**Kick-off: tunnel drill jumbo**

Tunnelling contractors and small mines want a self-propelled jumbo that drives to the face, drills a round of blast holes and drives away before the blast. One person works it from a closed cabin.

**Drilling**
- Arched headings up to 7.5 m wide, with walls 3 m high and a crown at 5.2 m, from one set-up.
- Holes 45 mm in diameter and at least 4.2 m deep. The rig, not the driver, keeps them parallel.
- At least 18 kW of percussion and 20 kN of thrust at each drill.
- Customers keep their own drill steel: rods 4,915 mm long, T38 to R32, left-hand threads.

**Site**
- Mains at the face: 400 V, 250 A. The socket can be 70 m behind the rig.
- Water, mud, rock dust and rough floors.

**Travel**
- At most 15 m long, 2.8 m wide and 3.4 m high, ready to drive.
- At most 27 t.
- 10 km/h on the level, and a climb of 1 in 7.
- The outer wheels turn within a radius of 6.5 m.
- If the frame is articulated, it needs a lock to ISO 10570.

**Business**
- 40 machines a year.
- Build cost about €500,000. Tooling has to pay for itself at this volume.
- We are a heavy-plate fabricator with a machine shop. Our saw cuts nothing longer than 6 m, and we have no foundry.

Please come back with a layout, the load cases behind it, and a plain statement of what is met, what is missed and what must be tested.

---

**What the face asks for**

The hard case is a long feed held far out. With everything run out, I estimate 121 kNm of weight about a boom's lift pivot when the boom is level, and 110 when it is lowered by 30°. Drilling adds the force that presses the feed on the rock. That must exceed the 25 kN drill thrust, or the feed backs off. I set it at 28 kN: a 63 mm bore at a reduced 90 bar.

**How many booms, and where the feeds lie**

A boom that swings 40° with 4.1 m from swing axis to wrist, and carries its rod 985 mm off the roll axis, reaches 4.1 × sin 40° + 0.985 = 3.62 m sideways. One central boom therefore covers 7.24 m, short of 7.5. Three booms need three 55 kW power packs, and the third adds 98 A to a load of 228 A on a 250 A supply. So there are two booms, 1,620 mm apart.

Laying the feeds over the cabin would shorten the rig. But the roof is at 3.07 m, and the drill's accumulators stand 487 mm above the beam's middle, so the top would pass 3.6 m. The feeds lie ahead of the cabin, and the length allowance pays for it.

**A carrier that bends in the middle**

With a rigid frame and this 3.45 m wheelbase, a 6.5 m turn needs about 45° at the inner front wheel. That tyre would then stand about 10 mm from the frame's side, where one stone jams it. I hinge the frame midway between the axles, at ±40°, on two 80 mm pins 565 mm apart. The rear axle rocks ±8° on bronze bushes, so four wheels stay on a rough floor.

One hydraulic motor drives both axles and gives 10 kNm at each wheel: 4 × 10 / 0.565 = 71 kN. Climbing 1 in 7 with 24 t takes about 42 kN. For drilling, the rig stands on four jacks. At the 27 t limit it weighs 265 kN, and two jacks alone push 330 kN.

**Boom joints and what holds them**

Every boom joint but the roll has a plain cylinder, at 210 bar for all but the feed's extension. Load-holding valves open at 320 bar and act as the brakes.

- Lift: the cylinder's lever is shortest with the boom lowered, 323 kN × 0.35 m = 113 kNm, against 110. It holds 172; thrust at a floor hole adds 28 × 1.7 = 48 to the 110. With the boom level it has 147, against 121.
- Swing: 73 kNm moving, 112 holding. The 28 kN thrust at 3.62 m asks for 102.
- Wrist tilt: 41 kNm at the ends of its travel, against about 37 of weight. It holds 62 there, but thrust with the feed rolled under can ask for 65. Until the cylinder has a larger bore, the feed must lean on the rock in that pose.
- Wrist swing: 24 kNm moving, 36 holding, against 28 from thrust.
- Roll: a bought helical actuator of 18.6 kNm, against about 9 of weight.
- Cradle tilt: 31 kNm, against about 24.

Stroke sensors in the swing, lift and two wrist cylinders let a controller turn each wrist back by the boom's angle.

**The telescope's short overlap**

The boom is two S355 hollow sections, 260 × 18 and 200 × 16, with 1,050 mm of stroke on bronze pads. Run out, the pads are only 470 mm apart. The 73 kNm of weight about the front pad puts 155 kN on the upper rear pad and 178 kN on the lower front one. Each pad bears on two lands of 25 × 150 mm at the inner tube's corners: 178,000 / 7,500 = 24 MPa. A flat pad would press on the middle of the wall and bend it. Plain bending of the inner tube is 73 kNm / 626 cm³ = 117 MPa. Thrust with the boom swung out by 40° adds up to 63 kNm sideways, or 101 MPa at the tube's corners. I estimate local peaks below 300 MPa, to be confirmed with strain gauges.

**A 4.66 m stroke in a 6 m beam**

A direct cylinder with this stroke would be about 9.6 m long when open. Instead, a 70/50 cylinder with 2,330 mm of stroke moves two sheaves inside the beam, and ropes double the travel. Thrust is 57.7 kN / 2, less friction: 25 kN.

The beam is an aluminium extrusion, sawn at our 6 m limit. With the boom lowered, a steel one only 100 kg heavier would add 100 × 9.81 × 5.39 = 5.3 kNm at the lift pivot, where 3 are left. Whether the die pays at 80 beams a year is still to be costed. Stainless strips protect the guide beads, in 2 m lengths that are renewed singly.

**The hammer and its supply**

A 6 kg piston striking at 10.8 m/s and 58 Hz gives ½ × 6 × 10.8² × 58 = 20 kW. It takes 105 l/min at 225 bar. The feed takes 6 l/min from the same pump. With rotation at 50 bar, as in sound rock, each pack draws 54 kW, so one 55 kW motor serves each drill. When rotation needs more, the power control cuts percussion. An orbital motor turns the rod through 21 and 40 teeth, to the left, which keeps the threads tight. Piston, chuck, pinion and shank are case-hardened 16MnCr5, turned and ground.

**Flat plate, one casting**

The cost aim and 40 machines a year rule out cast frames and links, whose patterns would serve few parts. Frames, links, lugs and cradles are S355 plate, cut and welded. Weld shrinkage sets the shape of the joints: the main boom forks are 10 mm wider than their links and bushes, shims from 1 to 9 mm take up the difference, and bores are reamed in line after welding. Three sizes of cap serve all the pivot pins. Covers are cut and folded sheet. Only the feed's nose is sand-cast steel, bought in, with 2° of draft and 3 mm to face off.

We buy axles, engine, pumps, cylinders, roll actuators and propeller shafts.

**Hoses that follow everything**

Each boom carries two sleeves, of eight and fourteen hoses, in open guides, so hoses go in with their ends on. Hanging loops follow the telescope, the feed's extension and the roll. On the feed, the drill's hoses pass round a drum that travels at half the drill's speed. At the frame hinge, hoses run through a window of their own, on trays above the propeller shaft.

**Building and servicing**

Frames are welded, bored and painted, take their axles and the transfer box from below, and are joined. The other machinery goes in from above, and the cabin is lowered onto captive rubber mounts. Booms are pinned from the base outward. Each feed is built aside and slid into its cradle. Rear telescope pads are greased with the boom 400 mm out, when they lie under their nipples. The main switch is behind a hinged side panel.

**Check against the brief**

- Heading: met from 0.3 m above the floor, where the booms cover about 8.4 m, up to about 5.8 m. On the left, the hose bulkhead of a feed rolled outward keeps the rod that high, so the lowest holes there must slope down. That isn't parallel: the bulkhead must move, or buyers must be asked whether they take it.
- Parallel holes: automatic up to 40° of lift, which puts the rod at 5.25 m with the telescope out. Above that the driver levels the feed with the cradle. Accuracy is to be tested.
- Holes: met, 45 mm across and 4.66 m deep.
- Percussion and thrust: 20 kW and 25 kN by calculation, both together, to be tested. The feed draws from the percussion pump, where 3 m of hole a minute take 6 l/min. With rotation that is (111 × 225 + 79 × 50) / 600 / 0.9 = 54 kW, within the motor's 55. If the feed shared 85 l/min with rotation, their pressure would rise from 50 bar to the 120 that 20 kN needs: 85 × 70 / 600 / 0.9 = 11 kW more, which would leave percussion under 17 kW.
- Drill steel: met, T38 shank and 4,915 mm rod.
- Supply: met. 2 × 98 + 2 × 15 + 2 = 228 A.
- Cable: met, 80 m. It nearly fills the reel: 0.162 of 0.166 m³, with each turn counted as a square. Turns left on the reel cool badly, so at full load most of the cable must be drawn off. A geared limit switch in the reel's slip ring unit holds back the power packs until enough is off; that length has still to be worked out from the cable's rating.
- Size: met. 13.2 m with the parked cable's loop, 2.48 m over the wrist hoops, 3.08 m over the accumulators.
- Mass: not shown yet. The budget is 22 t, but my tally is nearer 24 of the 27 allowed, without the stronger cabin. It must be redone with that, and the rig weighed.
- Speed and climb: 12 km/h and 71 kN by calculation, to be tested once the rear jacks hang higher.
- Turning: met. 1.725 / tan 20° + 1.1 = 5.84 m.
- Frame lock: a bar with two pins is fitted. Conformity is to be tested.
- One person in a closed cabin: met, one seat between two consoles. The model has no filtered air supply yet; it needs one.
- Water, mud and dust: the boom's pivots are greased and the telescope has a scraper. Wear is to be tested.
- Build cost: not costed. Welded plate, bought hydraulics and few pin caps serve it. Parts, hours and tooling must be priced against the €500,000 before release.

Weak spots that stay open: the lift has under 3% in hand with the boom lowered, and under 10% when it holds thrust there. The wrist tilt can't hold full thrust in every pose. Both cylinders need a larger bore. The telescope pads stand close together, and the local peaks there have still to be measured. The raised rear jack feet clear the floor by only 165 mm. They reach 1.17 m behind the axle, so the start of a 1 in 7 ramp takes up 1,170 / 7 = 167 mm: these jacks must hang higher. I claim no falling-rock rating for the cabin roof. Rock can fall on the driver, so this protection is missed: roof and pillars must be strengthened and drop-tested to ISO 3449, level II, which adds weight. Their sections, and the mounts under them, have to be worked out for a blow of 11.6 kJ.

The model that follows doesn't have the stronger roof and pillars yet. They hold up its release, and so do the larger cylinders, the higher rear jacks, the left feed's hose bulkhead, the cabin's filtered air, the pricing and the setting of the reel's limit switch.

design.py (build123d, millimetres) builds the pieces and their assembly, and ends with product, the parts list, where each made piece names the folder of its shop programs. Its other words: bodies: what moves as one, the first standing still; joins: how the copies of a body hold; joints: a tree, each at 0 in the pose drawn; stops: copies that meet at the end of a range; loops: pins that close a linkage; couples: gears, screws, belts and cables; rolls: how it runs on the floor; cables: drawn only; order: each copy with the way it comes from, and how far; show: about six seconds of the product at work; along: threaded on before the wire is fixed; yearly: how many are made in a year; spec: the ratings, loads, sizes and flows of such a product; drives: what moves each axis; tools: tool points with their payload. Part 1 of 8:

FILE: design.py
"""Two-boom tunnel drilling jumbo: articulated carrier, cabin, two hydraulic booms with feeds and rock drills."""
import math
from collections import namedtuple
from contextlib import contextmanager

from build123d import *


FORE, AFT, LEFT, RIGHT, UP, DOWN = (1, 0, 0), (-1, 0, 0), (0, 1, 0), (0, -1, 0), (0, 0, 1), (0, 0, -1)
SIDES, WALLS = (-1, 1), (LEFT, RIGHT, UP, DOWN)  # right, left
CUT = Mode.SUBTRACT
FOOT = (Align.CENTER, Align.CENTER, Align.MIN)

# Fits and fasteners
RUN = 0.08  # play of a pin in its bore, H8/f7; the bores of each fork are reamed in line after welding
PRESS, CLOSE = 0.08, 0.06  # interference of a bush, and how far that closes its bore
PITCH = {3: 0.5, 6: 1, 8: 1.25, 10: 1.5, 12: 1.75, 16: 2, 20: 2.5, 24: 3}
CLEAR = {3: 3.4, 6: 6.6, 8: 9, 10: 11, 12: 13.5, 16: 17.5, 20: 22, 24: 26}
HEX_HEAD = {6: (10, 4), 8: (13, 5.3), 10: (16, 6.4), 12: (18, 7.5), 16: (24, 10), 20: (30, 12.5), 24: (36, 15)}  # ISO 4017
CAP_HEAD = {3: 5.5, 6: 10, 8: 13, 10: 16, 12: 18, 16: 24, 20: 30}  # ISO 4762
FLANGE_HEAD = {8: (13, 8.1, 18), 12: (16, 11.5, 26.6), 16: (21, 14.4, 35)}  # DIN 6921, serrated; other bolts are set with thread locker
NUT_HEIGHT = {6: (5.2, 7), 8: (6.8, 9.2), 10: (8.4, 11.4), 16: (14.8, 19.6), 24: (21.5, 28.7)}  # ISO 7040, without and with its nylon ring
PIN_HEAD, PIN_LIP, PIN_FLAT = 8, 10, 2  # thickness of head and cap, their overhang, and what is left of it at the flats
PIN_BOLT, PIN_THREAD = {12: 35, 16: 40}, {12: 30, 16: 36}  # length of the cap's bolt, depth of its thread
PIN_CAPS = {35: 35, 40: 35, 50: 60, 60: 60, 80: 100, 100: 100}  # three caps serve all pins
STOP_L, STOP_W, STOP_PLAY = 50, 15, 0.5  # the bar beside a pin's flat
GREASE_WAY = 5
RELIEF, RELIEF_W = 1.2, 3  # grinding relief under a pin's head
THRUST = 5  # room for a bush's flange
FORK_SHIM = 5  # beside each flange; chosen from 1 to 9 to leave 0.5 of play in the fork as it comes from welding
FORK = THRUST + FORK_SHIM
PINS = {  # diameter, grip
    "Swing pin": (80, 690), "Lift pin": (100, 331), "Hinge pin": (80, 161),
    "Head pin": (60, 310), "Swing arm pin": (60, 300), "Swing foot pin": (60, 150), "Tilt pin": (60, 250), "Tilt lever pin": (60, 220), "Cradle pin": (60, 210), "Lift cylinder pin": (60, 170),
    "Telescope pin": (50, 310), "Rod eye pin": (50, 250), "Cylinder pin": (50, 190), "Cradle cylinder pin": (50, 150), "Clevis pin": (50, 81),
    "Beam pin": (35, 154), "Bracket pin": (35, 90), "Saddle pin": (35, 58),
}

# Welded double-acting cylinders with load-holding valves. eyes: widths at base and rod; necks: from each pin to its shoulder; valve: its place along the bore, and its height.
Ram = namedtuple("Ram", "bore rod tube closed stroke pins eyes necks slot valve", defaults=(0, (60, 32)))
RAMS = {
    "Swing cylinder": Ram(150, 63, 175, 710, 430, (60, 60), (89, 199), (62, 62)),
    "Lift cylinder": Ram(140, 80, 165, 1190, 600, (60, 60), (89, 89), (95, 150)),
    "Telescope cylinder": Ram(100, 70, 115, 1930, 1050, (50, 50), (223, 167), (60, 60), valve=(60, 22)),
    "Tilt cylinder": Ram(110, 56, 125, 640, 300, (50, 60), (129, 159), (62, 62)),
    "Wrist cylinder": Ram(110, 56, 125, 610, 345, (50, 50), (129, 81), (50, 85), 41),
    "Cradle cylinder": Ram(110, 50, 125, 720, 150, (50, 50), (69, 69), (85, 85)),
    "Extension cylinder": Ram(63, 50, 75, 1900, 1650, (60, 35), (69, 49), (75, 65), valve=(320, 32)),
    "Feed cylinder": Ram(70, 50, 82, 2600, 2330, (35, 35), (119, 33), (45, 60)),
    "Steering cylinder": Ram(100, 56, 115, 860, 440, (50, 50), (129, 129), (62, 62)),
}
BOOM_BAR, FEED_BAR, STINGER_BAR = 210, 150, 90  # oil pressures; reducing valves limit the feed's thrust and the extension's push on the rock
HOLD_BAR = 320  # the load-holding valves open here, so that a boom at rest bears the drill's thrust on top of its weight
SENSED = ("Swing cylinder", "Lift cylinder", "Tilt cylinder", "Wrist cylinder")  # these tell the boom controller their stroke

# Boom. Sizes count from the swing axis, at the height of the boom's centre line.
BOOM_Y, BOOM_Z = 810, 1975
SWING_RANGE, LIFT_RANGE, TILT_RANGE, ROLL_RANGE, CRADLE_RANGE = (-40, 40), (-30, 50), (-40, 30), (-179, 179), (-10, 30)
BASE_X, BASE_T, BASE_W, BASE_H, BASE_Z = -130, 40, 480, 690, -180  # mounting plate: front face, sizes, middle
BASE_BOLTS = [(y, z) for y in (-195, 195) for z in (-255, 10, 130, 255)]
EAR_Y, EAR_Z, EAR_BOLTS = 400, (-280, 10), [(y, z) for y in (290, 365) for z in (-240, -30)]  # the plate's inboard ear, under the swing cylinder
BASE_LUG_T, LUG_T, CYL_LUG_T, CYL_GAP = 50, 40, 30, 130
BASE_PIN, LIFT_PIN, WRIST_PIN, BUSH_WALL, BASE_BUSH_L = 80, 100, 60, 10, 70
SWING_LINK_T, SWING_LINK_H, BASE_LUG_R = 170, BASE_H - 2 * (BASE_LUG_T + FORK), 95
LINK_TOE, LINK_KNEE = (180, BASE_Z - SWING_LINK_H / 2), (210, -165)  # the link's front face: it clears the lift cylinder's eye and the lowered boom
LIFT_X, LIFT_EYE_R, CHEEK_T, CHEEK_R = 170, 90, 70, 100  # the lift bushes sit in the boom's cheeks, 260 apart: 39 MPa under a side moment of 71 kNm
LOCK_BOLT, LOCK_DEPTH, LOCK_SEAT, LOCK_WAY = 20, 32, LIFT_EYE_R - 2, Vector(5, 0, 12) / 13  # the tip of a screw stands so deep in the lift pin, and holds it in the link
LIFT_FOOT, LIFT_EYE, LIFT_GAP = (280, -445), (1680, -250), 90  # x, z of the lift cylinder's pins
SWING_Z, SWING_FOOT, SWING_EYE, SWING_GAP = -315, (-30, 320), (900, 300), 90  # swing cylinder, inboard
ARM_GAP, ARM_T, ARM_ROOT = 200, 50, 204  # the arms bear the 565 kN that the cylinder holds
BOOM_W, BOOM_WALL, BOOM_R, BOOM_FROM, BOOM_TO, END_T = 260, 18, 32, 360, 2200, 30  # both tubes are hot-finished hollow sections
INNER_W, INNER_WALL, INNER_R, INNER_FROM, INNER_TO = 200, 16, 25, 520, 2560
TELESCOPE_X, DOUBLER_T = 470, 25
TELESCOPE_EYE = TELESCOPE_X + RAMS["Telescope cylinder"].closed
PAD_L, PAD_W, PAD_T, SHIM_T, PAD_PITCH, FRONT_PAD_X, REAR_PAD_X = 150, INNER_W - 2 * INNER_R, 10, 1.5, 80, 2120, 600  # wear pads
PAD_LAND, PAD_FACE_RELIEF, PAD_BACK_RELIEF = 25, 2, 1  # each bears on two lands, at the inner tube's corners, and stands clear of both walls between them
PAD_TRACK = PAD_W - PAD_LAND
PAD_NIPPLES = (1000, FRONT_PAD_X)  # over each land; the rear pads take their grease as they pass
SLEEVES, SLEEVE_Y, GUIDES_X = ((90, 46), (76, -43)), 200, (850, 1150, INNER_TO + END_T / 2)  # eight hoses for drilling, fourteen for positioning: diameter, height
KEEPER_Y, KEEPER_W, KEEPER_T, KEEPER_BOLTS = 264, 28, 8, (-100, 110)  # the strap that closes a hose guide
COLLAR_W, COLLAR_T, SCRAPER_T, CLAMP_T = 320, 20, 6, 4
SCRAPER_BOLTS = [(146, z) for z in (-90, 90)]
WRIST_X, WRIST_Z, WRIST_LINK_T, WRIST_LINK_H, WRIST_CHEEK_T = 2800, -90, 160, 220, 35
TILT_FOOT, TILT_EYE = (2020, -330), (35, -250)  # the eye counts from the tilt axis
HEAD_X, HEAD_T, HEAD_W, HEAD_DEPTH, HEAD_FACE = 250, 35, 300, 135, 180  # wrist swing axis, from the tilt axis; back and face of the flange, from that
STRUT_TIP, HEAD_LEVER, HOOP_X, HOOP_T = (-520, 330), 260, -120, 25
LEVER_R, LEVER_SEAT = 55, 60  # the lever's eye and its hardened bush
ROLL_D, ROLL_NOSE_D, ROLL_BODY, ROLL_L, ROLL_SHAFT, ROLL_PAD = 280, 190, 390, 810, 120, 150
ROLL_PCD, ROLL_BOLTS, ROLL_FIRST = 200, 8, 22.5
POST_BOLTS = [(x, y) for x in (140, 235, 330) for y in (-102, 102)]
POST_DOWEL, POST_DOWELS = (20, 50), [(x, 0) for x in (100, 340)]  # take the feed's twist when it is rolled over
POST_GAP, POST_R, PIVOT_X, PIVOT_Z = 70, 65, 390, 515  # cradle pivot, from the roll flange
POST_FOOT_T = 40
LASH_X, LASH_BOLTS = 650, [(y, -125) for y in (-22, 22)]
CRADLE_FOOT, CRADLE_EYE = (20, -210), (780, -210)  # from the cradle pivot
CRADLE_GAP, CRADLE_T, CRADLE_TOP, CRADLE_BOTTOM, CRADLE_FROM, CRADLE_TO, FLANGE_T = 160, 25, 55, -125, -720, 1320, 15
CRADLE_SLIDES, CRADLE_WAY = (-560, 1170), (450, -25)
CRADLE_WEBS, STRAP_Z, STRAP_BOLT_Y = (-400, 1080), 38, 58  # a strap on the front web holds the extension cylinder against bowing

# Feed. Sizes count from the middle of the beam's rear end.
FEED_X, FEED_Z = 400, 2595
BEAM_L = 6000  # the saw's longest length; the steel rear frame makes up the rest
BEAM_W, BEAM_H, BEAM_ROOM_W, BEAM_ROOM_H = 154, 190, 120, 176
BEAD_Y, BEAD_Z, BEAD = 75, 90, 20  # middle of a guide bead, and half its diagonal
STRIP_T, STRIP_LIP = 1, 7
STRIP_L = 2000  # three butted lengths to a bead, renewed singly as they wear
RAIL_W, RAIL_H, RAIL_Y, SADDLE_RAIL = 18, 50, 60, (100, 5450)  # inside the beam
SIDE_PITCH, SIDE_FIRST, SIDE_COUNT = 320, 210, 17
SIDE_BOLTS = [SIDE_FIRST + k * SIDE_PITCH for k in range(SIDE_COUNT)]
SLIDE_L, SLIDE_BACK, SLIDE_H, HOLDER_W, HOLDER_TOP, HOLDER_BOLT_Y, HOLDER_PITCH = 280, 39, 44, 64, 35, 126, 180
DECK_Z, DECK_W, SLED_T = BEAD_Z + HOLDER_TOP, 290, 15  # underside and width of all that rides on the beam
FEED_TRAVEL, ROD_Z, ROPE_D, FERRULE_D, FERRULE_L = 4660, 275, 12, 26, 50
END_SHEAVE, SADDLE_SHEAVE, SHEAVE_W, ROPE_Z = 150, 120, 33, -44  # pitch diameters; height of the lower run
SHEAVE_BORE, SHEAVE_BUSH_L = 39, 30  # wrapped bush 35 x 39 x 30
END_SHEAVE_Z, SADDLE_Z = ROPE_Z + END_SHEAVE / 2, ROPE_Z + SADDLE_SHEAVE / 2
FAST_END_Z, CARRIED_END_Z, TERMINAL_X, BARREL_LUG = 73, 112, 110, (40, 70)  # where the ropes end; the lug counts from the gland
TERMINAL_THREAD, TERMINAL_L = 125, 210  # the draw bolt takes up 90 of the two pre-stretched ropes
REAR_SHEAVE_X, FRONT_SHEAVE_X, FEED_CYLINDER_X = -120, 5905, SIDE_FIRST + SIDE_COUNT * SIDE_PITCH
SADDLE_PINS, SADDLE_T, SADDLE_GAP, SHOE_X, SHOE_L, SHOE_SCREWS, SHOE_SEAT = (0, -150, -300), 12, 34, (-75, -225), 90, (-25, 25), 6
REAR_FLANGE_T, REAR_L, WINDOW_D, WINDOW_DEPTH = 20, 210, 117.4, 12  # the window is cut with a 4 5/8 inch hole saw
BRACKET_BOLTS, BRACKET_GAP = [(x, y) for x in (-110, 110) for y in (-30, 30)], 50
HOSE_Y = 138  # the drum stands this far to the left: its hoses, compact spiral ones for a radius of 120, lie on the rod's plane and twice as far out
HOSES = {"return": (118, 24), "percussion": (80, 24), "water": (25, 20), "oil mist": (-33, 20), "reverse": (-65, 20), "rotation": (-97, 20)}  # height over the rod, thread
HOSE_ENDS, HOSE_END_L, HOSE_STUD = {20: (22, 24, 11), 24: (30, 30, 17)}, 45, 12  # by thread: hose, across flats, bore
BULKHEAD_BOLTS, BULKHEAD_FOOT, BULKHEAD_T = SIDE_BOLTS[8:10], 15, 25
BULKHEAD_X = sum(BULKHEAD_BOLTS) / 2
HATCHWAY_X, HATCHWAY_D, HATCHWAY_DEPTH, FEED_VALVE_Y, ADAPTER_L = 3290, 101.5, 20, 50, 45  # a window in the beam's left wall, cut with a 4 inch hole saw, at the feed cylinder's valve
FEED_PORTS, ADAPTER_D, ADAPTER_HEX = [HATCHWAY_X + s * 22 for s in SIDES], 27, 15  # two adapters bring them through the rail, out to where a spanner reaches the hose ends
DRUM_X, DRUM_SLIDE, DRUM_D, DRUM_FLANGE, DRUM_H, DRUM_T = -68, 145, 245, 304, 250, 10
DRUM_AXLE, DRUM_BORE, DRUM_COLLAR, DRUM_BUSH_T = 40, 44, 12, 2  # flanged bush 40 x 44 x 26
DRUM_AXLE_L = DRUM_COLLAR + DRUM_H + 2 * (DRUM_T + DRUM_BUSH_T) + 0.8
CARRIAGE_FROM, CARRIAGE_TO, CARRIAGE_T, CARRIAGE_SLIDES, ANCHOR_X, ANCHOR_GAP = 300, 1030, 20, (440, 880), 520, 120
GUIDE_X, GUIDE_POST_X, GUIDE_POST_T, GUIDE_BORE, GUIDE_FLANGE_T, GUIDE_BOLTS = 3525, 122, 25, 70, 10, (-48, 48)
TIE_Y, TIE_W, TIE_T, TIE_PITCH = 165, 30, 25, 60  # the bar from the drum's sled to the travelling guide
PULLEY_D, PULLEY_Y, RETAINER_Z = 70, 2 * HOSE_Y - 35, DECK_Z + CARRIAGE_T + SLED_T / 2  # two ropes draw the sleds to and fro, so that the hoses tow nothing
ROPE_EAR, ROPE_STUD_L = (CARRIAGE_TO - 60, CARRIAGE_TO), 12
BRACKET_Z, BRACKET_LUG_T = -(CRADLE_TOP + FLANGE_T + DECK_Z), 20
BRACKET_RISE = -BEAM_H / 2 - SLED_T - BRACKET_Z
NOSE_T, NOSE_STOCK, NOSE_SINK, BUFFER_D, BUFFER_L, BUFFER_Z = 70, 3, (20, 15), 200, 80, 55

# Rock drill. Sizes count from its rear face, on the rod's axis
DRILL_X, DRILL_W, DRILL_FOOT = 100, 200, 115
COVER_T, BARREL_L, BARREL_D, BARREL_TOP, MIDDLE_T, GEARBOX_T, FRONT_L = 50, 440, 150, 52, 120, 55, 200
MIDDLE_X = COVER_T + BARREL_L
GEARBOX_X = MIDDLE_X + MIDDLE_T
GEAR_COVER_X = GEARBOX_X + GEARBOX_T
FRONT_X = GEAR_COVER_X + COVER_T
MODULE, CHUCK_TEETH, PINION_TEETH, TEETH_W, BACKLASH = 4, 40, 21, 41, 0.15
PINION_Y = MODULE * (CHUCK_TEETH + PINION_TEETH) / 2
TIE_RODS = [(y, z) for y in (-72, 72) for z in (-72, 72)]
DRILL_FEET = [(x, s * y) for x, y in ((COVER_T / 2, 55), (MIDDLE_X + 70, 120)) for s in SIDES]  # the front bolts pass beside the beam, between the carriage's slides
FOOT_Y, FOOT_TOP = 140, -80  # the middle housing's wide foot
TAPER_BORE, TAPER_D, TAPER_W, TAPER_SHIM = 65, 100, 23, 1  # taper roller bearing 32013
NEEDLE_BORE, NEEDLE_D, NEEDLE_W = 40, 47, 20  # needle bearing HK4020
NEEDLE_SEAT, PINION_WAY = NEEDLE_D - 0.03, 42  # its drawn cup takes its size and its hold from an N7 seat, and stops on a shoulder
LINER_D, LINER_L, PILOT, GROOVE_D, TAIL_ROOM, SHANK_WAY, COVER_WAY = 76, 60, 15, 64, (42, 38), 78, 62
# Oil always presses on the piston's front face, and the spool switches the larger rear one. 15 back, the front land lets oil to the spool's head;
# 10 before the blow, the waist drains it. At 225 bar and 105 l/min the 6 kg piston strikes at 10.8 m/s and 58 Hz: 20 kW.
PISTON_TAIL, PISTON_LAND, PISTON_WAIST, PISTON_NECK, PISTON_NOSE, PISTON_STROKE = 38, 52, 44, 45, 37, 60
# The guides are pressed into seats that are ground in line with the bore. They hold the piston within 0.02 of the axis, and its lands would touch at 0.05.
JOURNAL_PLAY, LAND_PLAY, GUIDE_PRESS, GUIDE_CLOSE = 0.04, 0.1, 0.03, 0.02  # the last: how far pressing closes a guide's bore
PISTON_X = (86, 225, 270, 350, 404, 540)  # at the blow: the tail's end, the edges of the two lands, the neck's end
# With the bit off the rock, the front land shuts its oil cushion 5 past the blow, and stops within 13: before the shank has used up its float.
BORE_X = (PISTON_X[1] - PISTON_STROKE, 417)  # between the two guides
BLOCK_X, BLOCK_W, BLOCK_TOP, BLOCK_BOLTS = (115, 425), 112, 140, [(x, y) for x in (190, 340) for y in (-45, 45)]
SPOOL_Y, GALLERY_Y, SPOOL_Z, RETURN_Z, GALLERY_D = -15, 22, HOSES["percussion"][0], HOSES["return"][0], 18
SPOOL_D, SPOOL_HEAD, SPOOL_NECK, SPOOL_STROKE, SPOOL_STEP, SPOOL_HEAD_X, INLET_X, INLET_D, INLET_W = 25, 30, 14, 16, 262, (333, 353), 150, 19, 20
Port = namedtuple("Port", "x y groove d ring")
PORTS = {"rear face": Port(183, SPOOL_Y, 22, 19, 20), "return": Port(282, SPOOL_Y, 14, 12, 20), "pilot out": Port(345, SPOOL_Y, 10, 8, 10),
         "pilot in": Port(385, SPOOL_Y, 8, 7, 10), "front face": Port(401, GALLERY_Y, 16, 14, 20)}
RING_D, RING_GROOVES = 37, ((INLET_X, INLET_W), (PORTS["rear face"].x, PORTS["rear face"].groove))  # in the spool's bore, so that its land opens all round: middle, width
PLUGS = {24: (14, 29, 4, 12), 30: (16, 36, 4, 17), 36: (16, 42, 5, 19)}  # DIN 908: length, collar, its height, socket
CORD, GLAND_W, GLAND_DEPTH, SPIGOT_L = 3, 4, 2.45, 14  # O-rings and their grooves; the ends of the transfer tube
DAMPER_D, DAMPER_SKIRT, DAMPER_X, DAMPER_PORT, DAMPER_STROKE = 86, 76, (508, 533, 548), 527, 6  # 29 kN of oil hold it against the feed
SLIPPER_W, SLIPPER_DEPTH, SLIPPER_PLAY = 3.2, 3.75, 0.2  # grooves ISO 7425-1 for its two step seals
LEAD_IN, SLEEVE_D, SLEEVE_NOSE, SLEEVE_HOLE = 1.5, 104, 100, 6  # chamfers lead the seals in; oil runs round the sleeve's nose to its two cross holes
ROLLERS_BORE, ROLLERS_D, ROLLERS_W = 50, 77.6, 9  # roller thrust cage K 81210, between the ground faces of damper and rotation bush
THRUST_X, MIST_X = (DAMPER_X[2] + ROLLERS_W, 586), 554  # the rotation bush; the oil mist comes in at the rollers
GEAR_DOWEL, GEAR_DOWELS, DOWEL_DEPTH = (10, 90), [(125, 72), (-40, -98)], 18  # line up the three slices of the gearbox
SHANK_D, SHANK_AF, SHANK_X, SHANK_END, SHANK_FLOAT, SEAL_D, SEAL_W, LIP = 38, 46, 569, 1065, 14, 52, 10, 0.4  # T38 shank adapter
T38_PITCH, T38_DEPTH, T38_ROOT, T38_ANGLE, T38_PLAY, R32_PITCH = 15.63, 2, 4.8, 110, 0.2, 12.7  # left-hand drill steel threads
NECK_D, NECK_L, NECK_SLOPE, SHANK_TIP = 33.6, 24, 6, 3  # the shank's thread runs out in a neck
FRONT_SEALS, STOP_FLANGE, STOP_PILOT, CIRCLIP_X = (30, 130), (68, 6), 3, 192  # along the front housing; circlip DIN 472 52 x 2
FRONT_PCD, FRONT_R, FLUSH_X, FLUSH_SEAT, FLUSH_SPOT, FLUSH_D, FLUSH_CROSS, GUIDE_NIPPLE_X, MIST_PORT = 130, (53, 44), 108, 50, 30, 18, 10, 166, (-24, -90)
SHANK_HEX_L = FRONT_X - STOP_PILOT - SHANK_FLOAT - SHANK_X
MOTOR_L, MOTOR_BOLT_Z, MOTOR_AF, MOTOR_PORTS = 150, 66, 22, (-20, 20)
ROD_L, ROD_AF, BIT_D, BIT_THREAD, COUPLING_L = 4915, 35, 45, 32, 160  # T38-H35-R32 rod

# Carrier. Sizes count from the floor, midway between the booms' swing axes.
FRONT_AXLE, REAR_AXLE, STEER_RANGE, ROCK_RANGE = -100, -3550, (-40, 40), (-8, 8)
HINGE_X = (FRONT_AXLE + REAR_AXLE) / 2
TYRE_R, TYRE_W, RIM_R, TREAD_COUNT, HALF_WIDTH = 565, 310, 254, 28, 1100  # 12.00-20
WHEEL_Y, HUB_Y, DISC_T, STUD_PCD, STUD_COUNT = HALF_WIDTH - TYRE_W / 2, 800, 14, 335, 10
AXLE_TUBE, AXLE_PAD, SHAFT_Z, SPLINE_D, SPLINE_L, AXLE_NOSE, TRUNNION_D = 220, 125, 620, 60, 90, 335, 160
STEADY_BOLT_Y, STEADY_T, BELL_R, BALL_R, PINION_D = 101, 20, 50, 40, 90  # centre bearing UCFL 212; the joint on the hinge's axis; the rear axle's pinion
AXLE_BOLTS = [(x, y) for x in (-140, 140) for y in (-560, -490, 490, 560)]
FRAME_Y, FRAME_T, FRAME_BOTTOM, WEB_T, DECK_T = 400, 50, 400, 30, 20
FRONT_FROM, FRONT_TO, FRONT_DECK_Z, FRONT_DECK_Y, BEARER_Z, STEER_WEB_X = -1500, 500, 1130, 750, 855, -740
HINGE_EAR_X, HINGE_EAR_Z, HINGE_EAR_FOOT = -1395, 1070, -1300  # the sides rise behind the cabin to take the upper hinge's pull
REAR_FROM, REAR_TO, UPPER_Z, LOWER_Z, RISER_X, BODY_FRONT = -6300, -2150, 1350, 1000, -4370, -2600
HINGE_Z, TONGUE_T, FORK_GAP, PLAIN_D, PLAIN_HUB = (420, 985), 70, 81, 120, 86  # spherical plain bearings 80 x 120
STEER_Z, STEER_FOOT, STEER_EYE = 750, (1010, 250), (-90, 330)  # from the hinge
LOOM_Z, LOOM_W, LOOM_H, SHAFT_WAY = 795, 200, 150, 140  # the way of hoses and cables across the hinge, and that of the shaft
LOOM_FLOOR, TRAY_W, TRAY_T, TRAY_GAP, TRAY_L, TROUGH_H, SHELF_L = LOOM_Z - LOOM_H / 2, 260, 6, 4, HINGE_X - REAR_TO - FRAME_T, 90, 120  # trays keep them off the propeller shaft all the way
SHELF_EAR, SHELF_BOLTS = 70, [(y, LOOM_FLOOR - 48) for y in (-105, 105)]  # the shelves are bolted, so that transfer box and shafts come out
BAR_X, BAR_L, BAR_Y, BAR_Z = -2240, 825, FRAME_Y + FRAME_T + BRACKET_RISE, 700  # frame lock ISO 10570, on the left: a bar from this lug forward to the front frame, or stowed backward
BAR_T, BAR_W, BAR_EYE, BAR_GAP, BAR_PIN = 30, 70, 45, 34, PINS["Bracket pin"][0]  # its lugs are those of the feed's bracket
BAR_GRIP = BAR_GAP + 2 * BRACKET_LUG_T
BEARER_T, BEARER_R, BEARER_X, BEARER_BOLTS = 60, 135, 270, [(y, z) for y in (-190, 190) for z in (850, 940)]
BOX_X, BOX_BOLTS = -2750, [(y, z) for y in (-130, 130) for z in (520, 1020)]  # transfer box
SUPPORT_T, SUPPORT_TOP, VALVE_Y, VALVE_Z = 80, 2160, -100, 1455
NECK_Y, GUSSET_Y, GIRDER_Y, GIRDER_H = 700, 620, 690, 250  # a girder under each side of the deck takes the stay's pull to the cross beam
STAY_Y, STAY_ANGLE, STAY_T, STAY_FOOT, STAY_W = 685, 27, 60, 140, 180  # a rib of full height behind each boom's base, slanted to run beside the cabin's bay
VALVE_BOLTS, VALVE_COVER_BOLTS = [(y, z) for y in (-272, 272) for z in (-60, 60)], (-150, 150)
VALVE_PORTS = [(x, y) for x in (34, 68, 102) for y in range(-240, 241, 32)]  # 24 for each boom
CROSS_X, CROSS_H, CROSS_Z, LEG_W, JACK_Y = 200, 400, 850, 150, 890
JACK_COLLAR_T, LEG_L, JACK_GUIDE_T, JACK_BORE = 25, 705, 20, 116  # the guide at each leg's foot takes the barrel's side load
FRONT_JACK, REAR_JACK = (600, 1110), (-4620, LOWER_Z + JACK_COLLAR_T)  # x, and the height of the flange
JACK_L, JACK_STROKE, JACK_FLANGE, JACK_BOLTS = 755, 450, 200, [(x, y) for x in (-72, 72) for y in (-72, 72)]
JACK_BALL, JACK_NECK, BALL_DROP, FOOT_TILT = 70, 50, 50, 12  # the rod ends in a ball, so far under the barrel, on which the foot tilts
FOOT_R, FOOT_HUB, FOOT_SOLE, FOOT_RIM, FOOT_DRAIN, FOOT_SCREWS = 100, 60, 55, 16, 25, 96  # sole and rim count from the ball's centre
BUMPER_X, BUMPER_Y, BUMPER_Z, BUMPER_T, LID_Z = 830, 740, (470, 820), 12, 1030
LID_Y, LID_SEAM, LID_EDGE, LID_LAP, LID_BOLT_Y, LID_BOLT_Z = BUMPER_Y - 48, 12, 915, 20, 230, 950  # two lids side by side: their lower edge, their lap on the deck
LID_MIDDLE, LID_W = (LID_Y + LID_SEAM / 2) / 2, LID_Y - LID_SEAM / 2 - 1
PAD_BOLTS, SIGN_BOLTS = [(y, 610) for y in (-470, 470)], [(y, 615) for y in (-140, 140)]
HEAD_LAMP_Z, LAMP_W, LAMP_L = 685, 120, 75
STEP_X, STEP_Z, STEP_T = (-1440, -900), (420, 680), 12

# Cabin
CAB_REAR, CAB_FRONT, CAB_Y, CAB_T, FLOOR_T, CAB_TOP = -1380, -640, 1030, 6, 8, 2990
MOUNT_H, MOUNT_D, MOUNT_SPIGOT, MOUNT_WASHER_T = 55, 104, 60, 10  # two like rubbers with steel sleeves, on both sides of the frame's plate; one M24 bolt goes through all
BEARER_GUSSET_X = -1170  # under the cabin's bearer, beside each rear mount
CAB_FLOOR, CAB_STEP = BEARER_Z + DECK_T + MOUNT_H, FRONT_DECK_Z + MOUNT_H
CAB_MOUNTS = [(-1250, 750, CAB_FLOOR), (-400, 520, CAB_STEP)]
PILLAR_Y, BAY_X, BAY_Y, SILL_Z, GLASS_T = 790, -270, 600, 2200, 6
CAB_LAMP_Y, CAB_LAMP_Z, MARKER, MARKER_L = 880, (2500, 2675, 2850), (930, 1550), 165
DOOR_REAR, DOOR_HINGE_Z, DOOR_RANGE, HANDLE = -1345, (1350, 2600), (0, 90), (-860, 1306)
DOOR_WINDOW = [(-1295, 1800), (-735, 1660), (-735, 2820), (-1295, 2820)]
LATCH_L, LATCH_H, LATCH_THROW, LATCH_SCREWS = 138, 24, 22, [(40, y) for y in (-44, 44)]  # inside the door, from the handle
RAIL_D, RAIL_X, RAIL_Z, RAIL_OUT = 25, -690, (1290, 2060), 100
ROOF_T, RIM_D, ROOF_X, ROOF_Y, ROOF_R = 10, 60, (-1400, -520), 1020, 180
SEAT_X, SEAT_BOLTS, COLUMN_X, COLUMN_BOLTS = -1110, [(x, y) for x in (-170, 170) for y in (-170, 170)], -480, [(x, y) for x in (-60, 60) for y in (-60, 60)]
CONSOLE_X, CONSOLE_Y, CONSOLE_Z, CONSOLE_W = (-700, -400), 450, 1700, 400
CONSOLE_ROWS, CONSOLE_PLACES, PILOT_WAY = (100, 0, -100), (-90, 90), (0, -85)  # switches, short valves and the boom's valve, from the front; x, z of the hole in each wall
LEVER_PITCH, BOOM_LEVERS, UNIT_BOLT_Y, BOOM_BOLT_Y, UNIT_FOOT_T = 38, 8, 70, 170, 10
PEDAL_X, PEDAL_Y, PEDAL_BOLTS, FLOOR_WAY = -560, 165, (-65, 65), (-560, 360)
LOW_WINDOW = (1970, 1040, 360)  # its middle, width and height: the driver sees the floor and the lowest holes
PEDAL_HOLES = [(PEDAL_X + x, s * PEDAL_Y) for x in PEDAL_BOLTS for s in SIDES]
CONSOLE_H = CONSOLE_Z - CAB_STEP - FLOOR_T

# Rear body
SKIN_T, POST_W, POST_D, POST_T, POST_TOP = 4, 80, 60, 8, 1980
LONG_POSTS, SHORT_POSTS, SCREW_Z, SCREW_X = (REAR_FROM + POST_W / 2, -5500, -4440), (-3150, -2680), (1080, 1520, 1930), 16
BELT_Z, HOOD_Z, HOOD_R, HOOD_SLOPE, SEAM = 1885, 2300, 40, 8, 3
SLANT = [(-3030, BELT_Z), (-2680, LOWER_Z + 10)]  # where the grey panel meets the hood's pillar
LOUVRE_Z, LOUVRE_PITCH, LOUVRE_COUNT, LOUVRE_H = 1625, 54, 5, 24
SKIRT_T, SKIRT_Z, ARCH = 12, 345, [(-650, LOWER_Z + 5), (-380, 1220), (380, 1220), (650, LOWER_Z + 5)]
HATCH_X, HATCH_Y, HATCH_H, HATCH_T, BEACON = (-3300, -2640), 760, 130, 2, (-4120, -960)
HATCH_HINGE_Y, HATCH_REACH, PANEL_HINGE_Z = (-480, 0, 480), 30, (1200, 1700)
SERVICE_Y, SERVICE_Z = 500, (1420, 1950)  # the way to batteries, isolator, lubricator and oil filler, behind the cabin
TANK_X, TANK_Y, TANK_Z, TANK_T = (-2900, -2450), 790, (370, 1000), 6  # fuel tanks, ahead of the rear wheels
FILLER, FILLER_D, FUEL_WAY, FUEL_Z, PICKUP_D, PICKUP_OUT = (-2520, 860), 60, -2850, 885, 12, 30
SOCKET_D, SOCKET_BORE, SOCKET_L, WATER_INLET = 60, 54, 70, (-250, 800)  # stubs for clamped hoses; y, z in the tail plate

# Machinery under the hoods
OIL_X, OIL_Y, OIL_H, OIL_T = (-4250, -3100), 330, 440, 5
COOLER_X, COOLER_FEET, FILTER_X, FILTER_D, TANK_BOLT_Y = -200, (-200, 200), 465, 112, 85  # from the middle of the tank
RADIATOR_FACE = 90
CORE_W, CORE_T, CORE_Z, CORE_PORTS, CORE_BOLTS = 500, 63, (60, 780), (110, 730), [(x, z) for x in (-272, 272) for z in (250, 650)]  # the oil's air cooler, on the radiator's outer face
DIESEL_SUCTION = (278, 85)  # y, z in the tank's back
SUCTION, OIL_FILLER, OIL_DRAIN = (425, 85), (480, -210), (-315, 160)
REEL_X, REEL_Z, REEL_R, REEL_W, REEL_CORE, REEL_T, STAND_Y = -5800, 1340, 440, 560, 559, 10, 350
MAINS_PLUG = (-440, 1350)  # y, z where it is stowed
REVERSING_LAMPS, TAIL_LAMPS = [(s * 300, 1890) for s in SIDES], [(s * 950, 1480) for s in SIDES]  # y, z on the tail grille; the leads leave through the studs
CAMERA, TAIL_STOP = (0, 1950), (-950, 1220)
FAIRLEAD_Z, FAIRLEAD_BOLTS, ROLLER_D = 1200, [(y, z) for y in (-325, 325) for z in (-130, 130)], 60
EXHAUST_Z, EXHAUST_D, TAIL_PIPE_X = 190, 76, -310  # from the purifier's foot
REEL_BOLTS, STAND_BOLTS = 165, [(x, z) for x in (-110, 110) for z in (-60, 60)]
CABINET_W, CABINET_D, CABINET_H, CABINET_SCREWS = 640, 300, 790, [(x, z) for x in (-286, 286) for z in (40, 395, 750)]
GASKET_T, GASKET_GAP, EAR_T = 3, 2.5, 6
GLAND_THREAD, SUPPLY_THREAD = 50, 63  # the glands are screwed into the cabinet's back wall
STARTERS, BREAKER, CONTROLLERS, BOARD_AT = [(-190, 510), (-60, 510), (70, 510)], (210, 510), [(-170, 280), (-170, 120)], (150, 260)  # x, z on its back wall
CABINET_GLANDS, SUPPLY_GLAND, CHARGER = [(-190, 700), (-60, 700), (70, 700), (-20, 80), (50, 130), (140, 130), (230, 130)], (210, 725), (-15, 262)
BREAKER_H, SWITCH_SHAFT, HANDLE_SCREWS = 200, 12, (-42, 42)
FLOOR_EARTHS, DOOR_EARTH, DECK_EARTHS = [(-150, -60), (100, -60), (345, 0)], (-150, 100), {LOWER_Z: (-4785, -600), UPPER_Z: (-2760, -265)}
BOARD_W, BOARD_H, BOARD_HOLES, STANDOFF = 140, 90, [(x, y) for x in (-64, -22, 22, 64) for y in (-39, 39)], 10
TERMINALS = {"starter 1": (-40, 39), "starter 2": (0, 39), "starter 3": (40, 39), "engine": (-64, 15), "brakes": (-64, -15), "supply": (-40, -39), "switches": (0, -39), "stop buttons": (40, -39)}
MOTOR_H, MOTOR_FACE, MOTOR_PCD, MOTOR_FLANGE = 290, 350, 500, 550  # IEC 250M on rails, flange FF500
FOOT_T, FOOT_BOLTS = 15, {10: "Bolt M10x35", 12: "Flange bolt M12x35", 16: "Flange bolt M16x40", 20: "Bolt M20x45"}
Mount = namedtuple("Mount", "at deck bolt holes foot", defaults=(FOOT_T,))
MOUNTS = {  # where each unit stands, and the bolts in its foot
    "Pack motor": Mount([(-3900, -700), (-3900, 700)], UPPER_Z, 20, (349, 540), 25),
    "Oil tank floor": Mount([(sum(OIL_X) / 2, 0)], UPPER_Z, 16, (1000, 720)),
    "Air receiver": Mount([(-2820, -730)], UPPER_Z, 12, (240, 240)),
    "Water pump": Mount([(-2820, 730)], UPPER_Z, 12, (240, 240)),
    "Battery": Mount([(-2850, -130), (-2850, 130)], UPPER_Z, 10, (380, 0)),
    "Lubricator": Mount([(-2780, -400)], UPPER_Z, 10, (200, 0)),
    "Battery switch": Mount([(-2780, 420)], UPPER_Z, 10, (200, 0)),
    "Diesel engine": Mount([(-4870, 0)], LOWER_Z, 16, (560, 980)),
    "Carrier valve": Mount([(-4640, 650)], LOWER_Z, 10, (200, 0)),
    "Radiator": Mount([(-5150, 860)], LOWER_Z, 12, (560, 240)),
    "Cabinet floor": Mount([(-5130, -860)], LOWER_Z, 12, (690, 240)),
    "Compressor": Mount([(-5900, -830)], LOWER_Z, 12, (560, 260)),
    "Exhaust purifier": Mount([(-5900, 830)], LOWER_Z, 12, (400, 300)),
}


# ---------------------------------------------------------------- sketches and features used throughout
def belt(*rounds):
    """The face inside a belt laid anticlockwise round points (x, y) and circles (x, y, r)."""
    rounds = [(Vector(c[0], c[1]), c[2] if len(c) > 2 else 0) for c in rounds]
    runs = []
    for (a, ra), (b, rb) in zip(rounds, rounds[1:] + rounds[:1]):
        out = math.atan2((b - a).Y, (b - a).X) - math.acos((ra - rb) / (b - a).length)
        normal = Vector(math.cos(out), math.sin(out))
        runs.append((a + normal * ra, b + normal * rb))
    edges = []
    for (start, end), (onward, _) in zip(runs, runs[1:] + runs[:1]):
        edges.append(Edge.make_line(start, end))
        if (onward - end).length > 1e-6:
            edges.append(Edge.make_tangent_arc(end, end - start, onward))
    return Face(Wire(edges))


def outline(*corners):
    """A polygon whose corners (x, y, r) are rounded."""
    face = Face(Wire.make_polygon([c[:2] for c in corners]))
    for x, y, r in (c for c in corners if len(c) > 2):
        face = face.fillet_2d(r, [face.vertices().sort_by_distance((x, y, 0))[0]])
    return face if face.normal_at().Z > 0 else -face


def mirrored(*half):
    """Corners on the +x side, followed by their mirror images."""
    return [*half, *((-c[0], *c[1:]) for c in half[::-1] if c[0])]


def folded(points, t, r=None):
    """The section of a sheet that is folded along the points; the metal lies to the left of them."""
    r, points = r or 2 * t, [Vector(p) for p in points]
    ways = [(b - a).normalized() for a, b in zip(points, points[1:])]
    lefts = [Vector(-w.Y, w.X) for w in ways]
    near, far = [tuple(points[0])[:2]], [tuple(points[0] + lefts[0] * t)[:2]]
    for p, a, b in zip(points[1:], lefts, lefts[1:]):
        inward = a.cross(b).Z > 0
        near.append((p.X, p.Y, r + t * inward))
        far.append((*tuple(p + (a + b) * (t / (1 + a.dot(b))))[:2], r + t * (not inward)))
    return outline(*near, tuple(points[-1])[:2], tuple(points[-1] + lefts[-1] * t)[:2], *far[::-1])


def spur(teeth):
    """An involute gear of 20 degrees with a tooth on +x."""
    pitch = MODULE * teeth / 2
    base, tip, root = pitch * math.cos(math.radians(20)), pitch + MODULE, pitch - 1.25 * MODULE
    involute = lambda r: math.tan(math.acos(min(base / r, 1))) - math.acos(min(base / r, 1))
    blend = lambda r: MODULE / 3 * math.exp((root - r) * teeth / (3.5 * MODULE)) / r  # the root fillet that the hob leaves
    half = lambda r: (math.pi * MODULE / 2 - BACKLASH) / (2 * pitch) + involute(pitch) - involute(r) + blend(r)
    polar = lambda r, a: Vector(r * math.cos(a), r * math.sin(a))
    radii = [root + (tip - root) * (k / 7) ** 2 for k in range(8)]
    edges, step = [], 2 * math.pi / teeth
    for a in (k * step for k in range(teeth)):
        rise, fall = [polar(r, a - half(r)) for r in radii], [polar(r, a + half(r)) for r in radii[::-1]]
        edges += [Edge.make_spline(rise), Edge.make_three_point_arc(rise[-1], polar(tip, a), fall[0]), Edge.make_spline(fall),
                  Edge.make_three_point_arc(fall[-1], polar(root, a + step / 2), polar(root, a + step - half(root)))]
    return Face(Wire(edges))


def facing(at, way):
    """The place at a point whose z axis points that way."""
    way = Vector(way).normalized()
    return Plane(at, x_dir=way.cross(Vector(LEFT)) if way.X else FORE, z_dir=way).location


def circles(d, points, mode=CUT):
    """Holes in the sketch in hand."""
    with Locations(*points):
        Circle(d / 2, mode=mode)


def drilled(d, depth, way, points):
    """Holes in the part in hand, from faces that look that way."""
    with Locations(*[facing(p, way) for p in points]):
        Cylinder(d / 2, depth, align=(Align.CENTER, Align.CENTER, Align.MAX), mode=CUT)


def tapped(d, depth, way, points):
    """Blind threads, drilled three pitches deeper."""
    drilled(d, depth, way, points)
    drilled(round(d - PITCH[d], 1), depth + 3 * PITCH[d], way, points)


def pointed(d, depth, way, points):
    """Holes that end in the drill's point."""
    drilled(d, depth, way, points)
    with Locations(*[facing(Vector(p) - Vector(way) * depth, way) for p in points]):
        Cone(0, d / 2, 0.3 * d, align=(Align.CENTER, Align.CENTER, Align.MAX), mode=CUT)


def lead_in(d, way, point, angle=45):
    """A chamfer at the mouth of a bore."""
    with Locations(facing(point, way)):
        Cone(d / 2, d / 2 + LEAD_IN, LEAD_IN / math.tan(math.radians(angle)), align=(Align.CENTER, Align.CENTER, Align.MAX), mode=CUT)


def block(x, y, z, r=0, mode=Mode.ADD):
    """A box between two values on each axis, with its upright edges rounded."""
    with BuildSketch(Plane.XY.offset(min(z))) as plan:
        with Locations((sum(x) / 2, sum(y) / 2)):
            RectangleRounded(abs(x[1] - x[0]), abs(y[1] - y[0]), r) if r else Rectangle(abs(x[1] - x[0]), abs(y[1] - y[0]))
    extrude(plan.sketch, amount=abs(z[1] - z[0]), mode=mode)


def boss(d, length, way, points):
    """Cylinders that stand on the points."""
    with Locations(*[facing(p, way) for p in points]):
        Cylinder(d / 2, length, align=FOOT)


def turned(*profile, axis=Axis.Z):
    """Revolves a profile of (radius, length) corners."""
    with BuildSketch(Plane.YX if axis == Axis.X else Plane.XY if axis == Axis.Y else Plane.XZ) as half:
        add(outline(*profile))
    revolve(half.sketch.faces(), axis=axis)


def ring(d, count, first=0):
    """Points on a pitch circle."""
    return [(d / 2 * math.cos(a), d / 2 * math.sin(a)) for a in (math.radians(first + 360 * k / count) for k in range(count))]


def grid(xs, ys):
    return [(x, y) for x in xs for y in ys]


def both(size):
    return -size, size


# ---------------------------------------------------------------- fasteners, pins and bushes
def make_bolt(d, length):
    flats, head = HEX_HEAD[d]
    with BuildPart() as p:
        with BuildSketch():
            RegularPolygon(flats / 2, 6, major_radius=False)
        extrude(amount=head)
        boss(d, length, DOWN, [(0, 0, 0)])
    return p.part


def make_screw(d, length):
    with BuildPart() as p:
        Cylinder(CAP_HEAD[d] / 2, d, align=FOOT)
        boss(d, length, DOWN, [(0, 0, 0)])
        with BuildSketch(Plane.XY.offset(d)):
            RegularPolygon(0.4 * d, 6, major_radius=False)
        extrude(amount=-0.55 * d, mode=CUT)
    return p.part


def make_flange_bolt(d, length):
    flats, head, flange = FLANGE_HEAD[d]
    with BuildPart() as p:
        with BuildSketch():
            RegularPolygon(flats / 2, 6, major_radius=False)
        extrude(amount=head)
        turned((0, -length), (d / 2, -length), (d / 2, 0), (flange / 2, 0), (flange / 2, 0.15 * d), (flats / 2 - 0.5, 0.35 * d), (0, 0.35 * d))
    return p.part


def make_nut(d):
    flats, (metal, height) = HEX_HEAD[d][0], NUT_HEIGHT[d]
    with BuildPart() as p:
        with BuildSketch():
            RegularPolygon(flats / 2, 6, major_radius=False)
        extrude(amount=metal)
        boss(0.9 * flats, height, UP, [(0, 0, 0)])
        drilled(d, height, DOWN, [(0, 0, 0)])
    return p.part


NIPPLE_D = 10  # thread, major diameter
NIPPLE_DEEP = 5.5  # length of the thread
NIPPLE_AF = 11  # hexagon, across flats
NIPPLE_BODY = 3  # height of the hexagon
NIPPLE_ANGLE = 0  # the head's lean from the thread's axis
NIPPLE_Z = 3  # height at which the head's axis leaves the thread's
NIPPLE_OUT = 0  # along the head's axis to its foot
NIPPLE_HEAD = 6.5  # diameter of the head's bead, which the coupler grips


def make_grease_nipple():
    lean = math.radians(NIPPLE_ANGLE)
    along = (math.sin(lean), 0, math.cos(lean))
    with BuildPart() as nipple:
        Cylinder(NIPPLE_D / 2, NIPPLE_DEEP, align=(Align.CENTER, Align.CENTER, Align.MAX))
        chamfer(nipple.edges().group_by(Axis.Z)[0], 0.6)
        with BuildSketch():
            RegularPolygon(NIPPLE_AF / 2, 6, major_radius=False, rotation=30)  # a flat faces +x
        extrude(amount=NIPPLE_BODY)
        with BuildSketch(Plane(origin=(0, 0, NIPPLE_Z), x_dir=(along[2], 0, -along[0]), z_dir=(0, -1, 0))):  # half the head
            f = NIPPLE_OUT
            Polygon((0, 0), (3, 0), (3, f), (2.45, f + 1.4), (2.45, f + 2.8), (NIPPLE_HEAD / 2, f + 3.8), (NIPPLE_HEAD / 2, f + 4.9), (1.6, f + 7.5), (0, f + 7.5), align=None)
        revolve(axis=Axis((0, 0, NIPPLE_Z), along))
        with Locations(Plane(origin=(0, 0, NIPPLE_Z), x_dir=(along[2], 0, -along[0]), z_dir=along).offset(NIPPLE_OUT + 7.5)):
            Cylinder(1, 1, mode=Mode.SUBTRACT)
            with Locations((0, 0, -0.9)):
                Sphere(0.9)  # the ball that closes it
        with Locations((0, 0, -NIPPLE_DEEP)):
            Cylinder(1.25, NIPPLE_DEEP + NIPPLE_Z, align=(Align.CENTER, Align.CENTER, Align.MIN), mode=Mode.SUBTRACT)
    return nipple.part


def grease_way(depth, way, point):
    """A nipple's thread and the drilling under it, in the part in hand."""
    drilled(NIPPLE_D, 8, way, [point])
    drilled(NIPPLE_D - 1, depth, way, [point])


def pin_thread(d):
    return 16 if d >= 50 else 12


def make_pin(name):
    """A headed pivot pin. A cap and a bolt draw it against its lugs, and a flat keeps it from turning in them."""
    d, grip = PINS[name]
    r, head = (d - RUN) / 2, d / 2 + PIN_LIP
    with BuildPart() as p:
        turned((0, 0), (r - 1, 0), (r, 2), (r, grip - RELIEF_W), (r - RELIEF, grip - RELIEF_W, 1), (r - RELIEF, grip, 1), (head, grip), (head, grip + PIN_HEAD - 1), (head - 1, grip + PIN_HEAD), (0, grip + PIN_HEAD))
        tapped(pin_thread(d), PIN_THREAD[pin_thread(d)], DOWN, [(0, 0, 0)])
        for s in SIDES:
            block((s * (d / 2 + PIN_FLAT), s * d), both(d), (grip, grip + PIN_HEAD), mode=CUT)
        if name == "Lift pin":  # held in the link by a screw's tip; the flats turn it to that screw
            pointed(CLEAR[LOCK_BOLT] - 1, LOCK_DEPTH + 3, FORE, [(d / 2, 0, grip / 2)])
    return p.part


def make_pin_stop():
    with BuildPart() as p:
        block((0, STOP_W), both(STOP_L / 2), (0, PIN_HEAD), 3)
    return p.part


def make_pin_cap(d):
    with BuildPart() as p:
        with BuildSketch():
            Circle(d / 2 + PIN_LIP)
            Circle(CLEAR[pin_thread(d)] / 2, mode=CUT)
        extrude(amount=PIN_HEAD)
    return p.part


def flanged_bush(bore, outside, length, greased=False):
    """The flange stands on z = 0, and the body points down. The bore is drawn as it is before pressing."""
    r, seat, flange = (bore + CLOSE) / 2, (outside + PRESS) / 2, THRUST - 0.25
    with BuildPart() as p:
        turned((r + 1, -length), (seat - 0.5, -length), (seat, 1.5 - length), (seat, 0), (outside / 2 + 10, 0), (outside / 2 + 10, flange), (r + 1, flange), (r, flange - 1), (r, 1 - length))
        if greased:
            drilled(GREASE_WAY, seat, FORE, [(seat, 0, -length / 2)])
    return p.part

def make_base_bush():
    return flanged_bush(BASE_PIN, BASE_PIN + 2 * BUSH_WALL, BASE_BUSH_L)


def make_lift_bush():
    return flanged_bush(LIFT_PIN, LIFT_PIN + 2 * BUSH_WALL, CHEEK_T, True)


def make_lever_bush():
    r, seat = (PINS["Clevis pin"][0] + CLOSE) / 2, (LEVER_SEAT + PRESS) / 2
    with BuildPart() as p:
        turned((r + 1, 0), (seat - 0.5, 0), (seat, 1.5), (seat, LUG_T), (r + 1, LUG_T), (r, LUG_T - 1), (r, 1))
        drilled(GREASE_WAY, seat, LEFT, [(0, seat, LUG_T / 2)])
    return p.part


def make_fork_shim(d):
    with BuildPart() as p:
        with BuildSketch():
            Circle(d / 2 + 2 * BUSH_WALL)
            Circle(d / 2 + 0.5, mode=CUT)
        extrude(amount=FORK_SHIM)
    return p.part


def make_wrist_bush():
    return flanged_bush(WRIST_PIN, WRIST_PIN + 2 * BUSH_WALL, 75)


def make_cradle_bush():
    return flanged_bush(WRIST_PIN, WRIST_PIN + 2 * BUSH_WALL, LUG_T - 1, True)


def make_dowel(d, length):
    r = (d + 0.01) / 2  # m6
    with BuildPart() as p:
        turned((0, 0), (r - 0.5, 0), (r, 2), (r, length - 2), (r - 0.5, length), (0, length))
    return p.part


# ---------------------------------------------------------------- hydraulic cylinders
def ram_room(ram):
    """Where the bore begins, the piston's length, and where the gland ends."""
    return ram.necks[0] + ram.bore / 4, ram.bore / 2, ram.closed - ram.necks[1]


def ram_eye(x, pin, width, neck):
    """A cross tube at x, with a neck that runs that far along the cylinder."""
    boss(pin + 30, width, LEFT, [(x, -width / 2, 0)])
    block((x, x + neck), both(min(width - 8, pin + 10) / 2), both(pin / 2 + 5))
    drilled(pin, width, LEFT, [(x, width / 2, 0)])


def make_barrel(name):
    ram = RAMS[name]
    start, piston, front = ram_room(ram)
    r, end = ram.tube / 2, start + piston + ram.stroke
    with BuildPart() as p:
        turned((0, ram.necks[0]), (r - 8, ram.necks[0]), (r, ram.necks[0] + 8), (r, front - 32), (r - 2, front - 30), (r, front - 28), (r, front - 4), (r - 4, front),
               (ram.rod / 2 + 0.05, front), (ram.rod / 2 + 0.05, end), (ram.bore / 2, end), (ram.bore / 2, start), (0, start), axis=Axis.X)
        ram_eye(0, ram.pins[0], ram.eyes[0], ram.necks[0] + 2)
        if name == "Feed cylinder":  # shoes round the saddle rails against buckling, and a slotted lug for the pull rope
            lug, rope = [front - x for x in BARREL_LUG], FAST_END_Z - SADDLE_Z
            for s in SIDES:
                block(lug, (s * (r - 6), s * (RAIL_Y - 2)), [z - SADDLE_Z for z in both(RAIL_H / 2 + 12)])
                block(lug, (s * (RAIL_Y - RAIL_W / 2 - 0.5), s * RAIL_Y), [z - SADDLE_Z for z in both(RAIL_H / 2 + 0.5)], mode=CUT)
            block(lug, both(20), (r - 5.5, rope + FERRULE_D / 2))
            block(lug, both(ROPE_D / 2 + 0.5), (rope - ROPE_D / 2 - 0.5, rope + FERRULE_D), mode=CUT)
            block([FEED_CYLINDER_X - HATCHWAY_X + x for x in both(45)], (-36, -FEED_VALVE_Y), [z - SADDLE_Z for z in both(22)])  # load-holding valve
            drilled(20, HOSE_STUD + 1, RIGHT, [(FEED_CYLINDER_X - x, -FEED_VALVE_Y, -SADDLE_Z) for x in FEED_PORTS])
        else:  # load-holding valve, and the pipe to the gland end
            valve, height = start + ram.valve[0], ram.valve[1]
            block((valve, valve + 80), both(25), (-r + 4, -r - height))
            boss(14, front - valve - 130, FORE, [(valve + 75, 0, -r - 12)])
            block((front - 70, front - 45), both(12), (-r + 4, -r - 22))
    return p.part


def make_rod(name):
    """Drawn closed."""
    ram = RAMS[name]
    start, piston, front = ram_room(ram)
    neck = ram.pins[1] / 2 + (35 if ram.slot else 16)
    end = ram.closed - neck if ram.rod < ram.eyes[1] and not ram.slot else front + 10
    with BuildPart() as p:
        turned((0, start), (ram.bore / 2 - 0.05, start), (ram.bore / 2 - 0.05, start + piston), (ram.rod / 2, start + piston), (ram.rod / 2, end), (0, end), axis=Axis.X)
        if ram.slot:
            block((end - 6, ram.closed), both(ram.eyes[1] / 2), both(ram.pins[1] / 2 + 10))
        ram_eye(ram.closed, ram.pins[1], ram.eyes[1], end - 2 - ram.closed)
        if ram.slot:
            block((ram.closed - neck, ram.closed + neck), both(ram.slot / 2), both(neck), mode=CUT)
    return p.part


# ---------------------------------------------------------------- boom
def make_boom_base():
    w, h = BASE_W / 2, BASE_H / 2
    with BuildPart() as p:
        with BuildSketch(Plane.YZ):
            add(outline((-w, -h, 20), (w, -h, 20), (w, EAR_Z[0], 20), (EAR_Y + 10, EAR_Z[0], 10), (EAR_Y + 10, EAR_Z[1], 10), (w, EAR_Z[1], 20), (w, h, 20), (-w, h, 20)))
            circles(CLEAR[24], BASE_BOLTS + EAR_BOLTS)
        extrude(amount=BASE_T / 2, both=True)
    return p.part


def make_base_lug():
    with BuildPart() as p:
        with BuildSketch():
            add(belt((0, 0, BASE_LUG_R), (BASE_X, 160), (BASE_X, -160)))
            Circle(BASE_PIN / 2, mode=CUT)
        extrude(amount=BASE_LUG_T / 2, both=True)
    return p.part


def make_swing_cylinder_lug():
    with BuildPart() as p:
        with BuildSketch():
            add(belt((*SWING_FOOT, 60), (BASE_X, EAR_Y), (BASE_X, 150)))
            circles(60, [SWING_FOOT])
        extrude(amount=CYL_LUG_T / 2, both=True)
    return p.part


SWING_NIPPLES = [((0, s * SWING_LINK_T / 2, -110), (0, s, 0)) for s in SIDES]


def make_swing_link():
    """Crossed bores for the swing and lift pins. Its lower half reaches forward, as the root of the arms."""
    top, bottom, seat = BASE_Z + SWING_LINK_H / 2, BASE_Z - SWING_LINK_H / 2, BASE_PIN + 2 * BUSH_WALL
    with BuildPart() as p:
        with BuildSketch(Plane.XZ):
            add(belt((-90, bottom), LINK_TOE, LINK_KNEE, (LIFT_X, 0, LIFT_EYE_R), (BASE_LUG_R, top), (-90, top)))
            circles(LIFT_PIN, [(LIFT_X, 0)])
            with Locations(Location((LIFT_X, 0), LOCK_WAY.get_angle(Vector(FORE))) * Pos(LOCK_SEAT + 5, 0)):
                Rectangle(10, 40, mode=CUT)  # a flat under the lock screw's head
        extrude(amount=SWING_LINK_T / 2, both=True)
        drilled(seat, SWING_LINK_H, UP, [(0, 0, top)])
        for point, way in SWING_NIPPLES:
            grease_way(SWING_LINK_T / 2 - 10, way, point)
        drilled(LOCK_BOLT, LIFT_EYE_R - 10, LOCK_WAY, [Vector(LIFT_X, 0, 0) + LOCK_WAY * LOCK_SEAT])
    return p.part


def make_swing_arm():
    """Its inner edge passes the boom's cheek, and its outer one the base plate."""
    side = SWING_LINK_T / 2
    with BuildPart() as p:
        with BuildSketch():
            add(belt((-70, side), (ARM_ROOT, side), (ARM_ROOT + 20, 160), (250, 195), (310, 210), (600, 220), (*SWING_EYE, 62), (270, 290, 65), (150, 260, 60)))
            circles(60, [SWING_EYE])
        extrude(amount=ARM_T / 2, both=True)
    return p.part
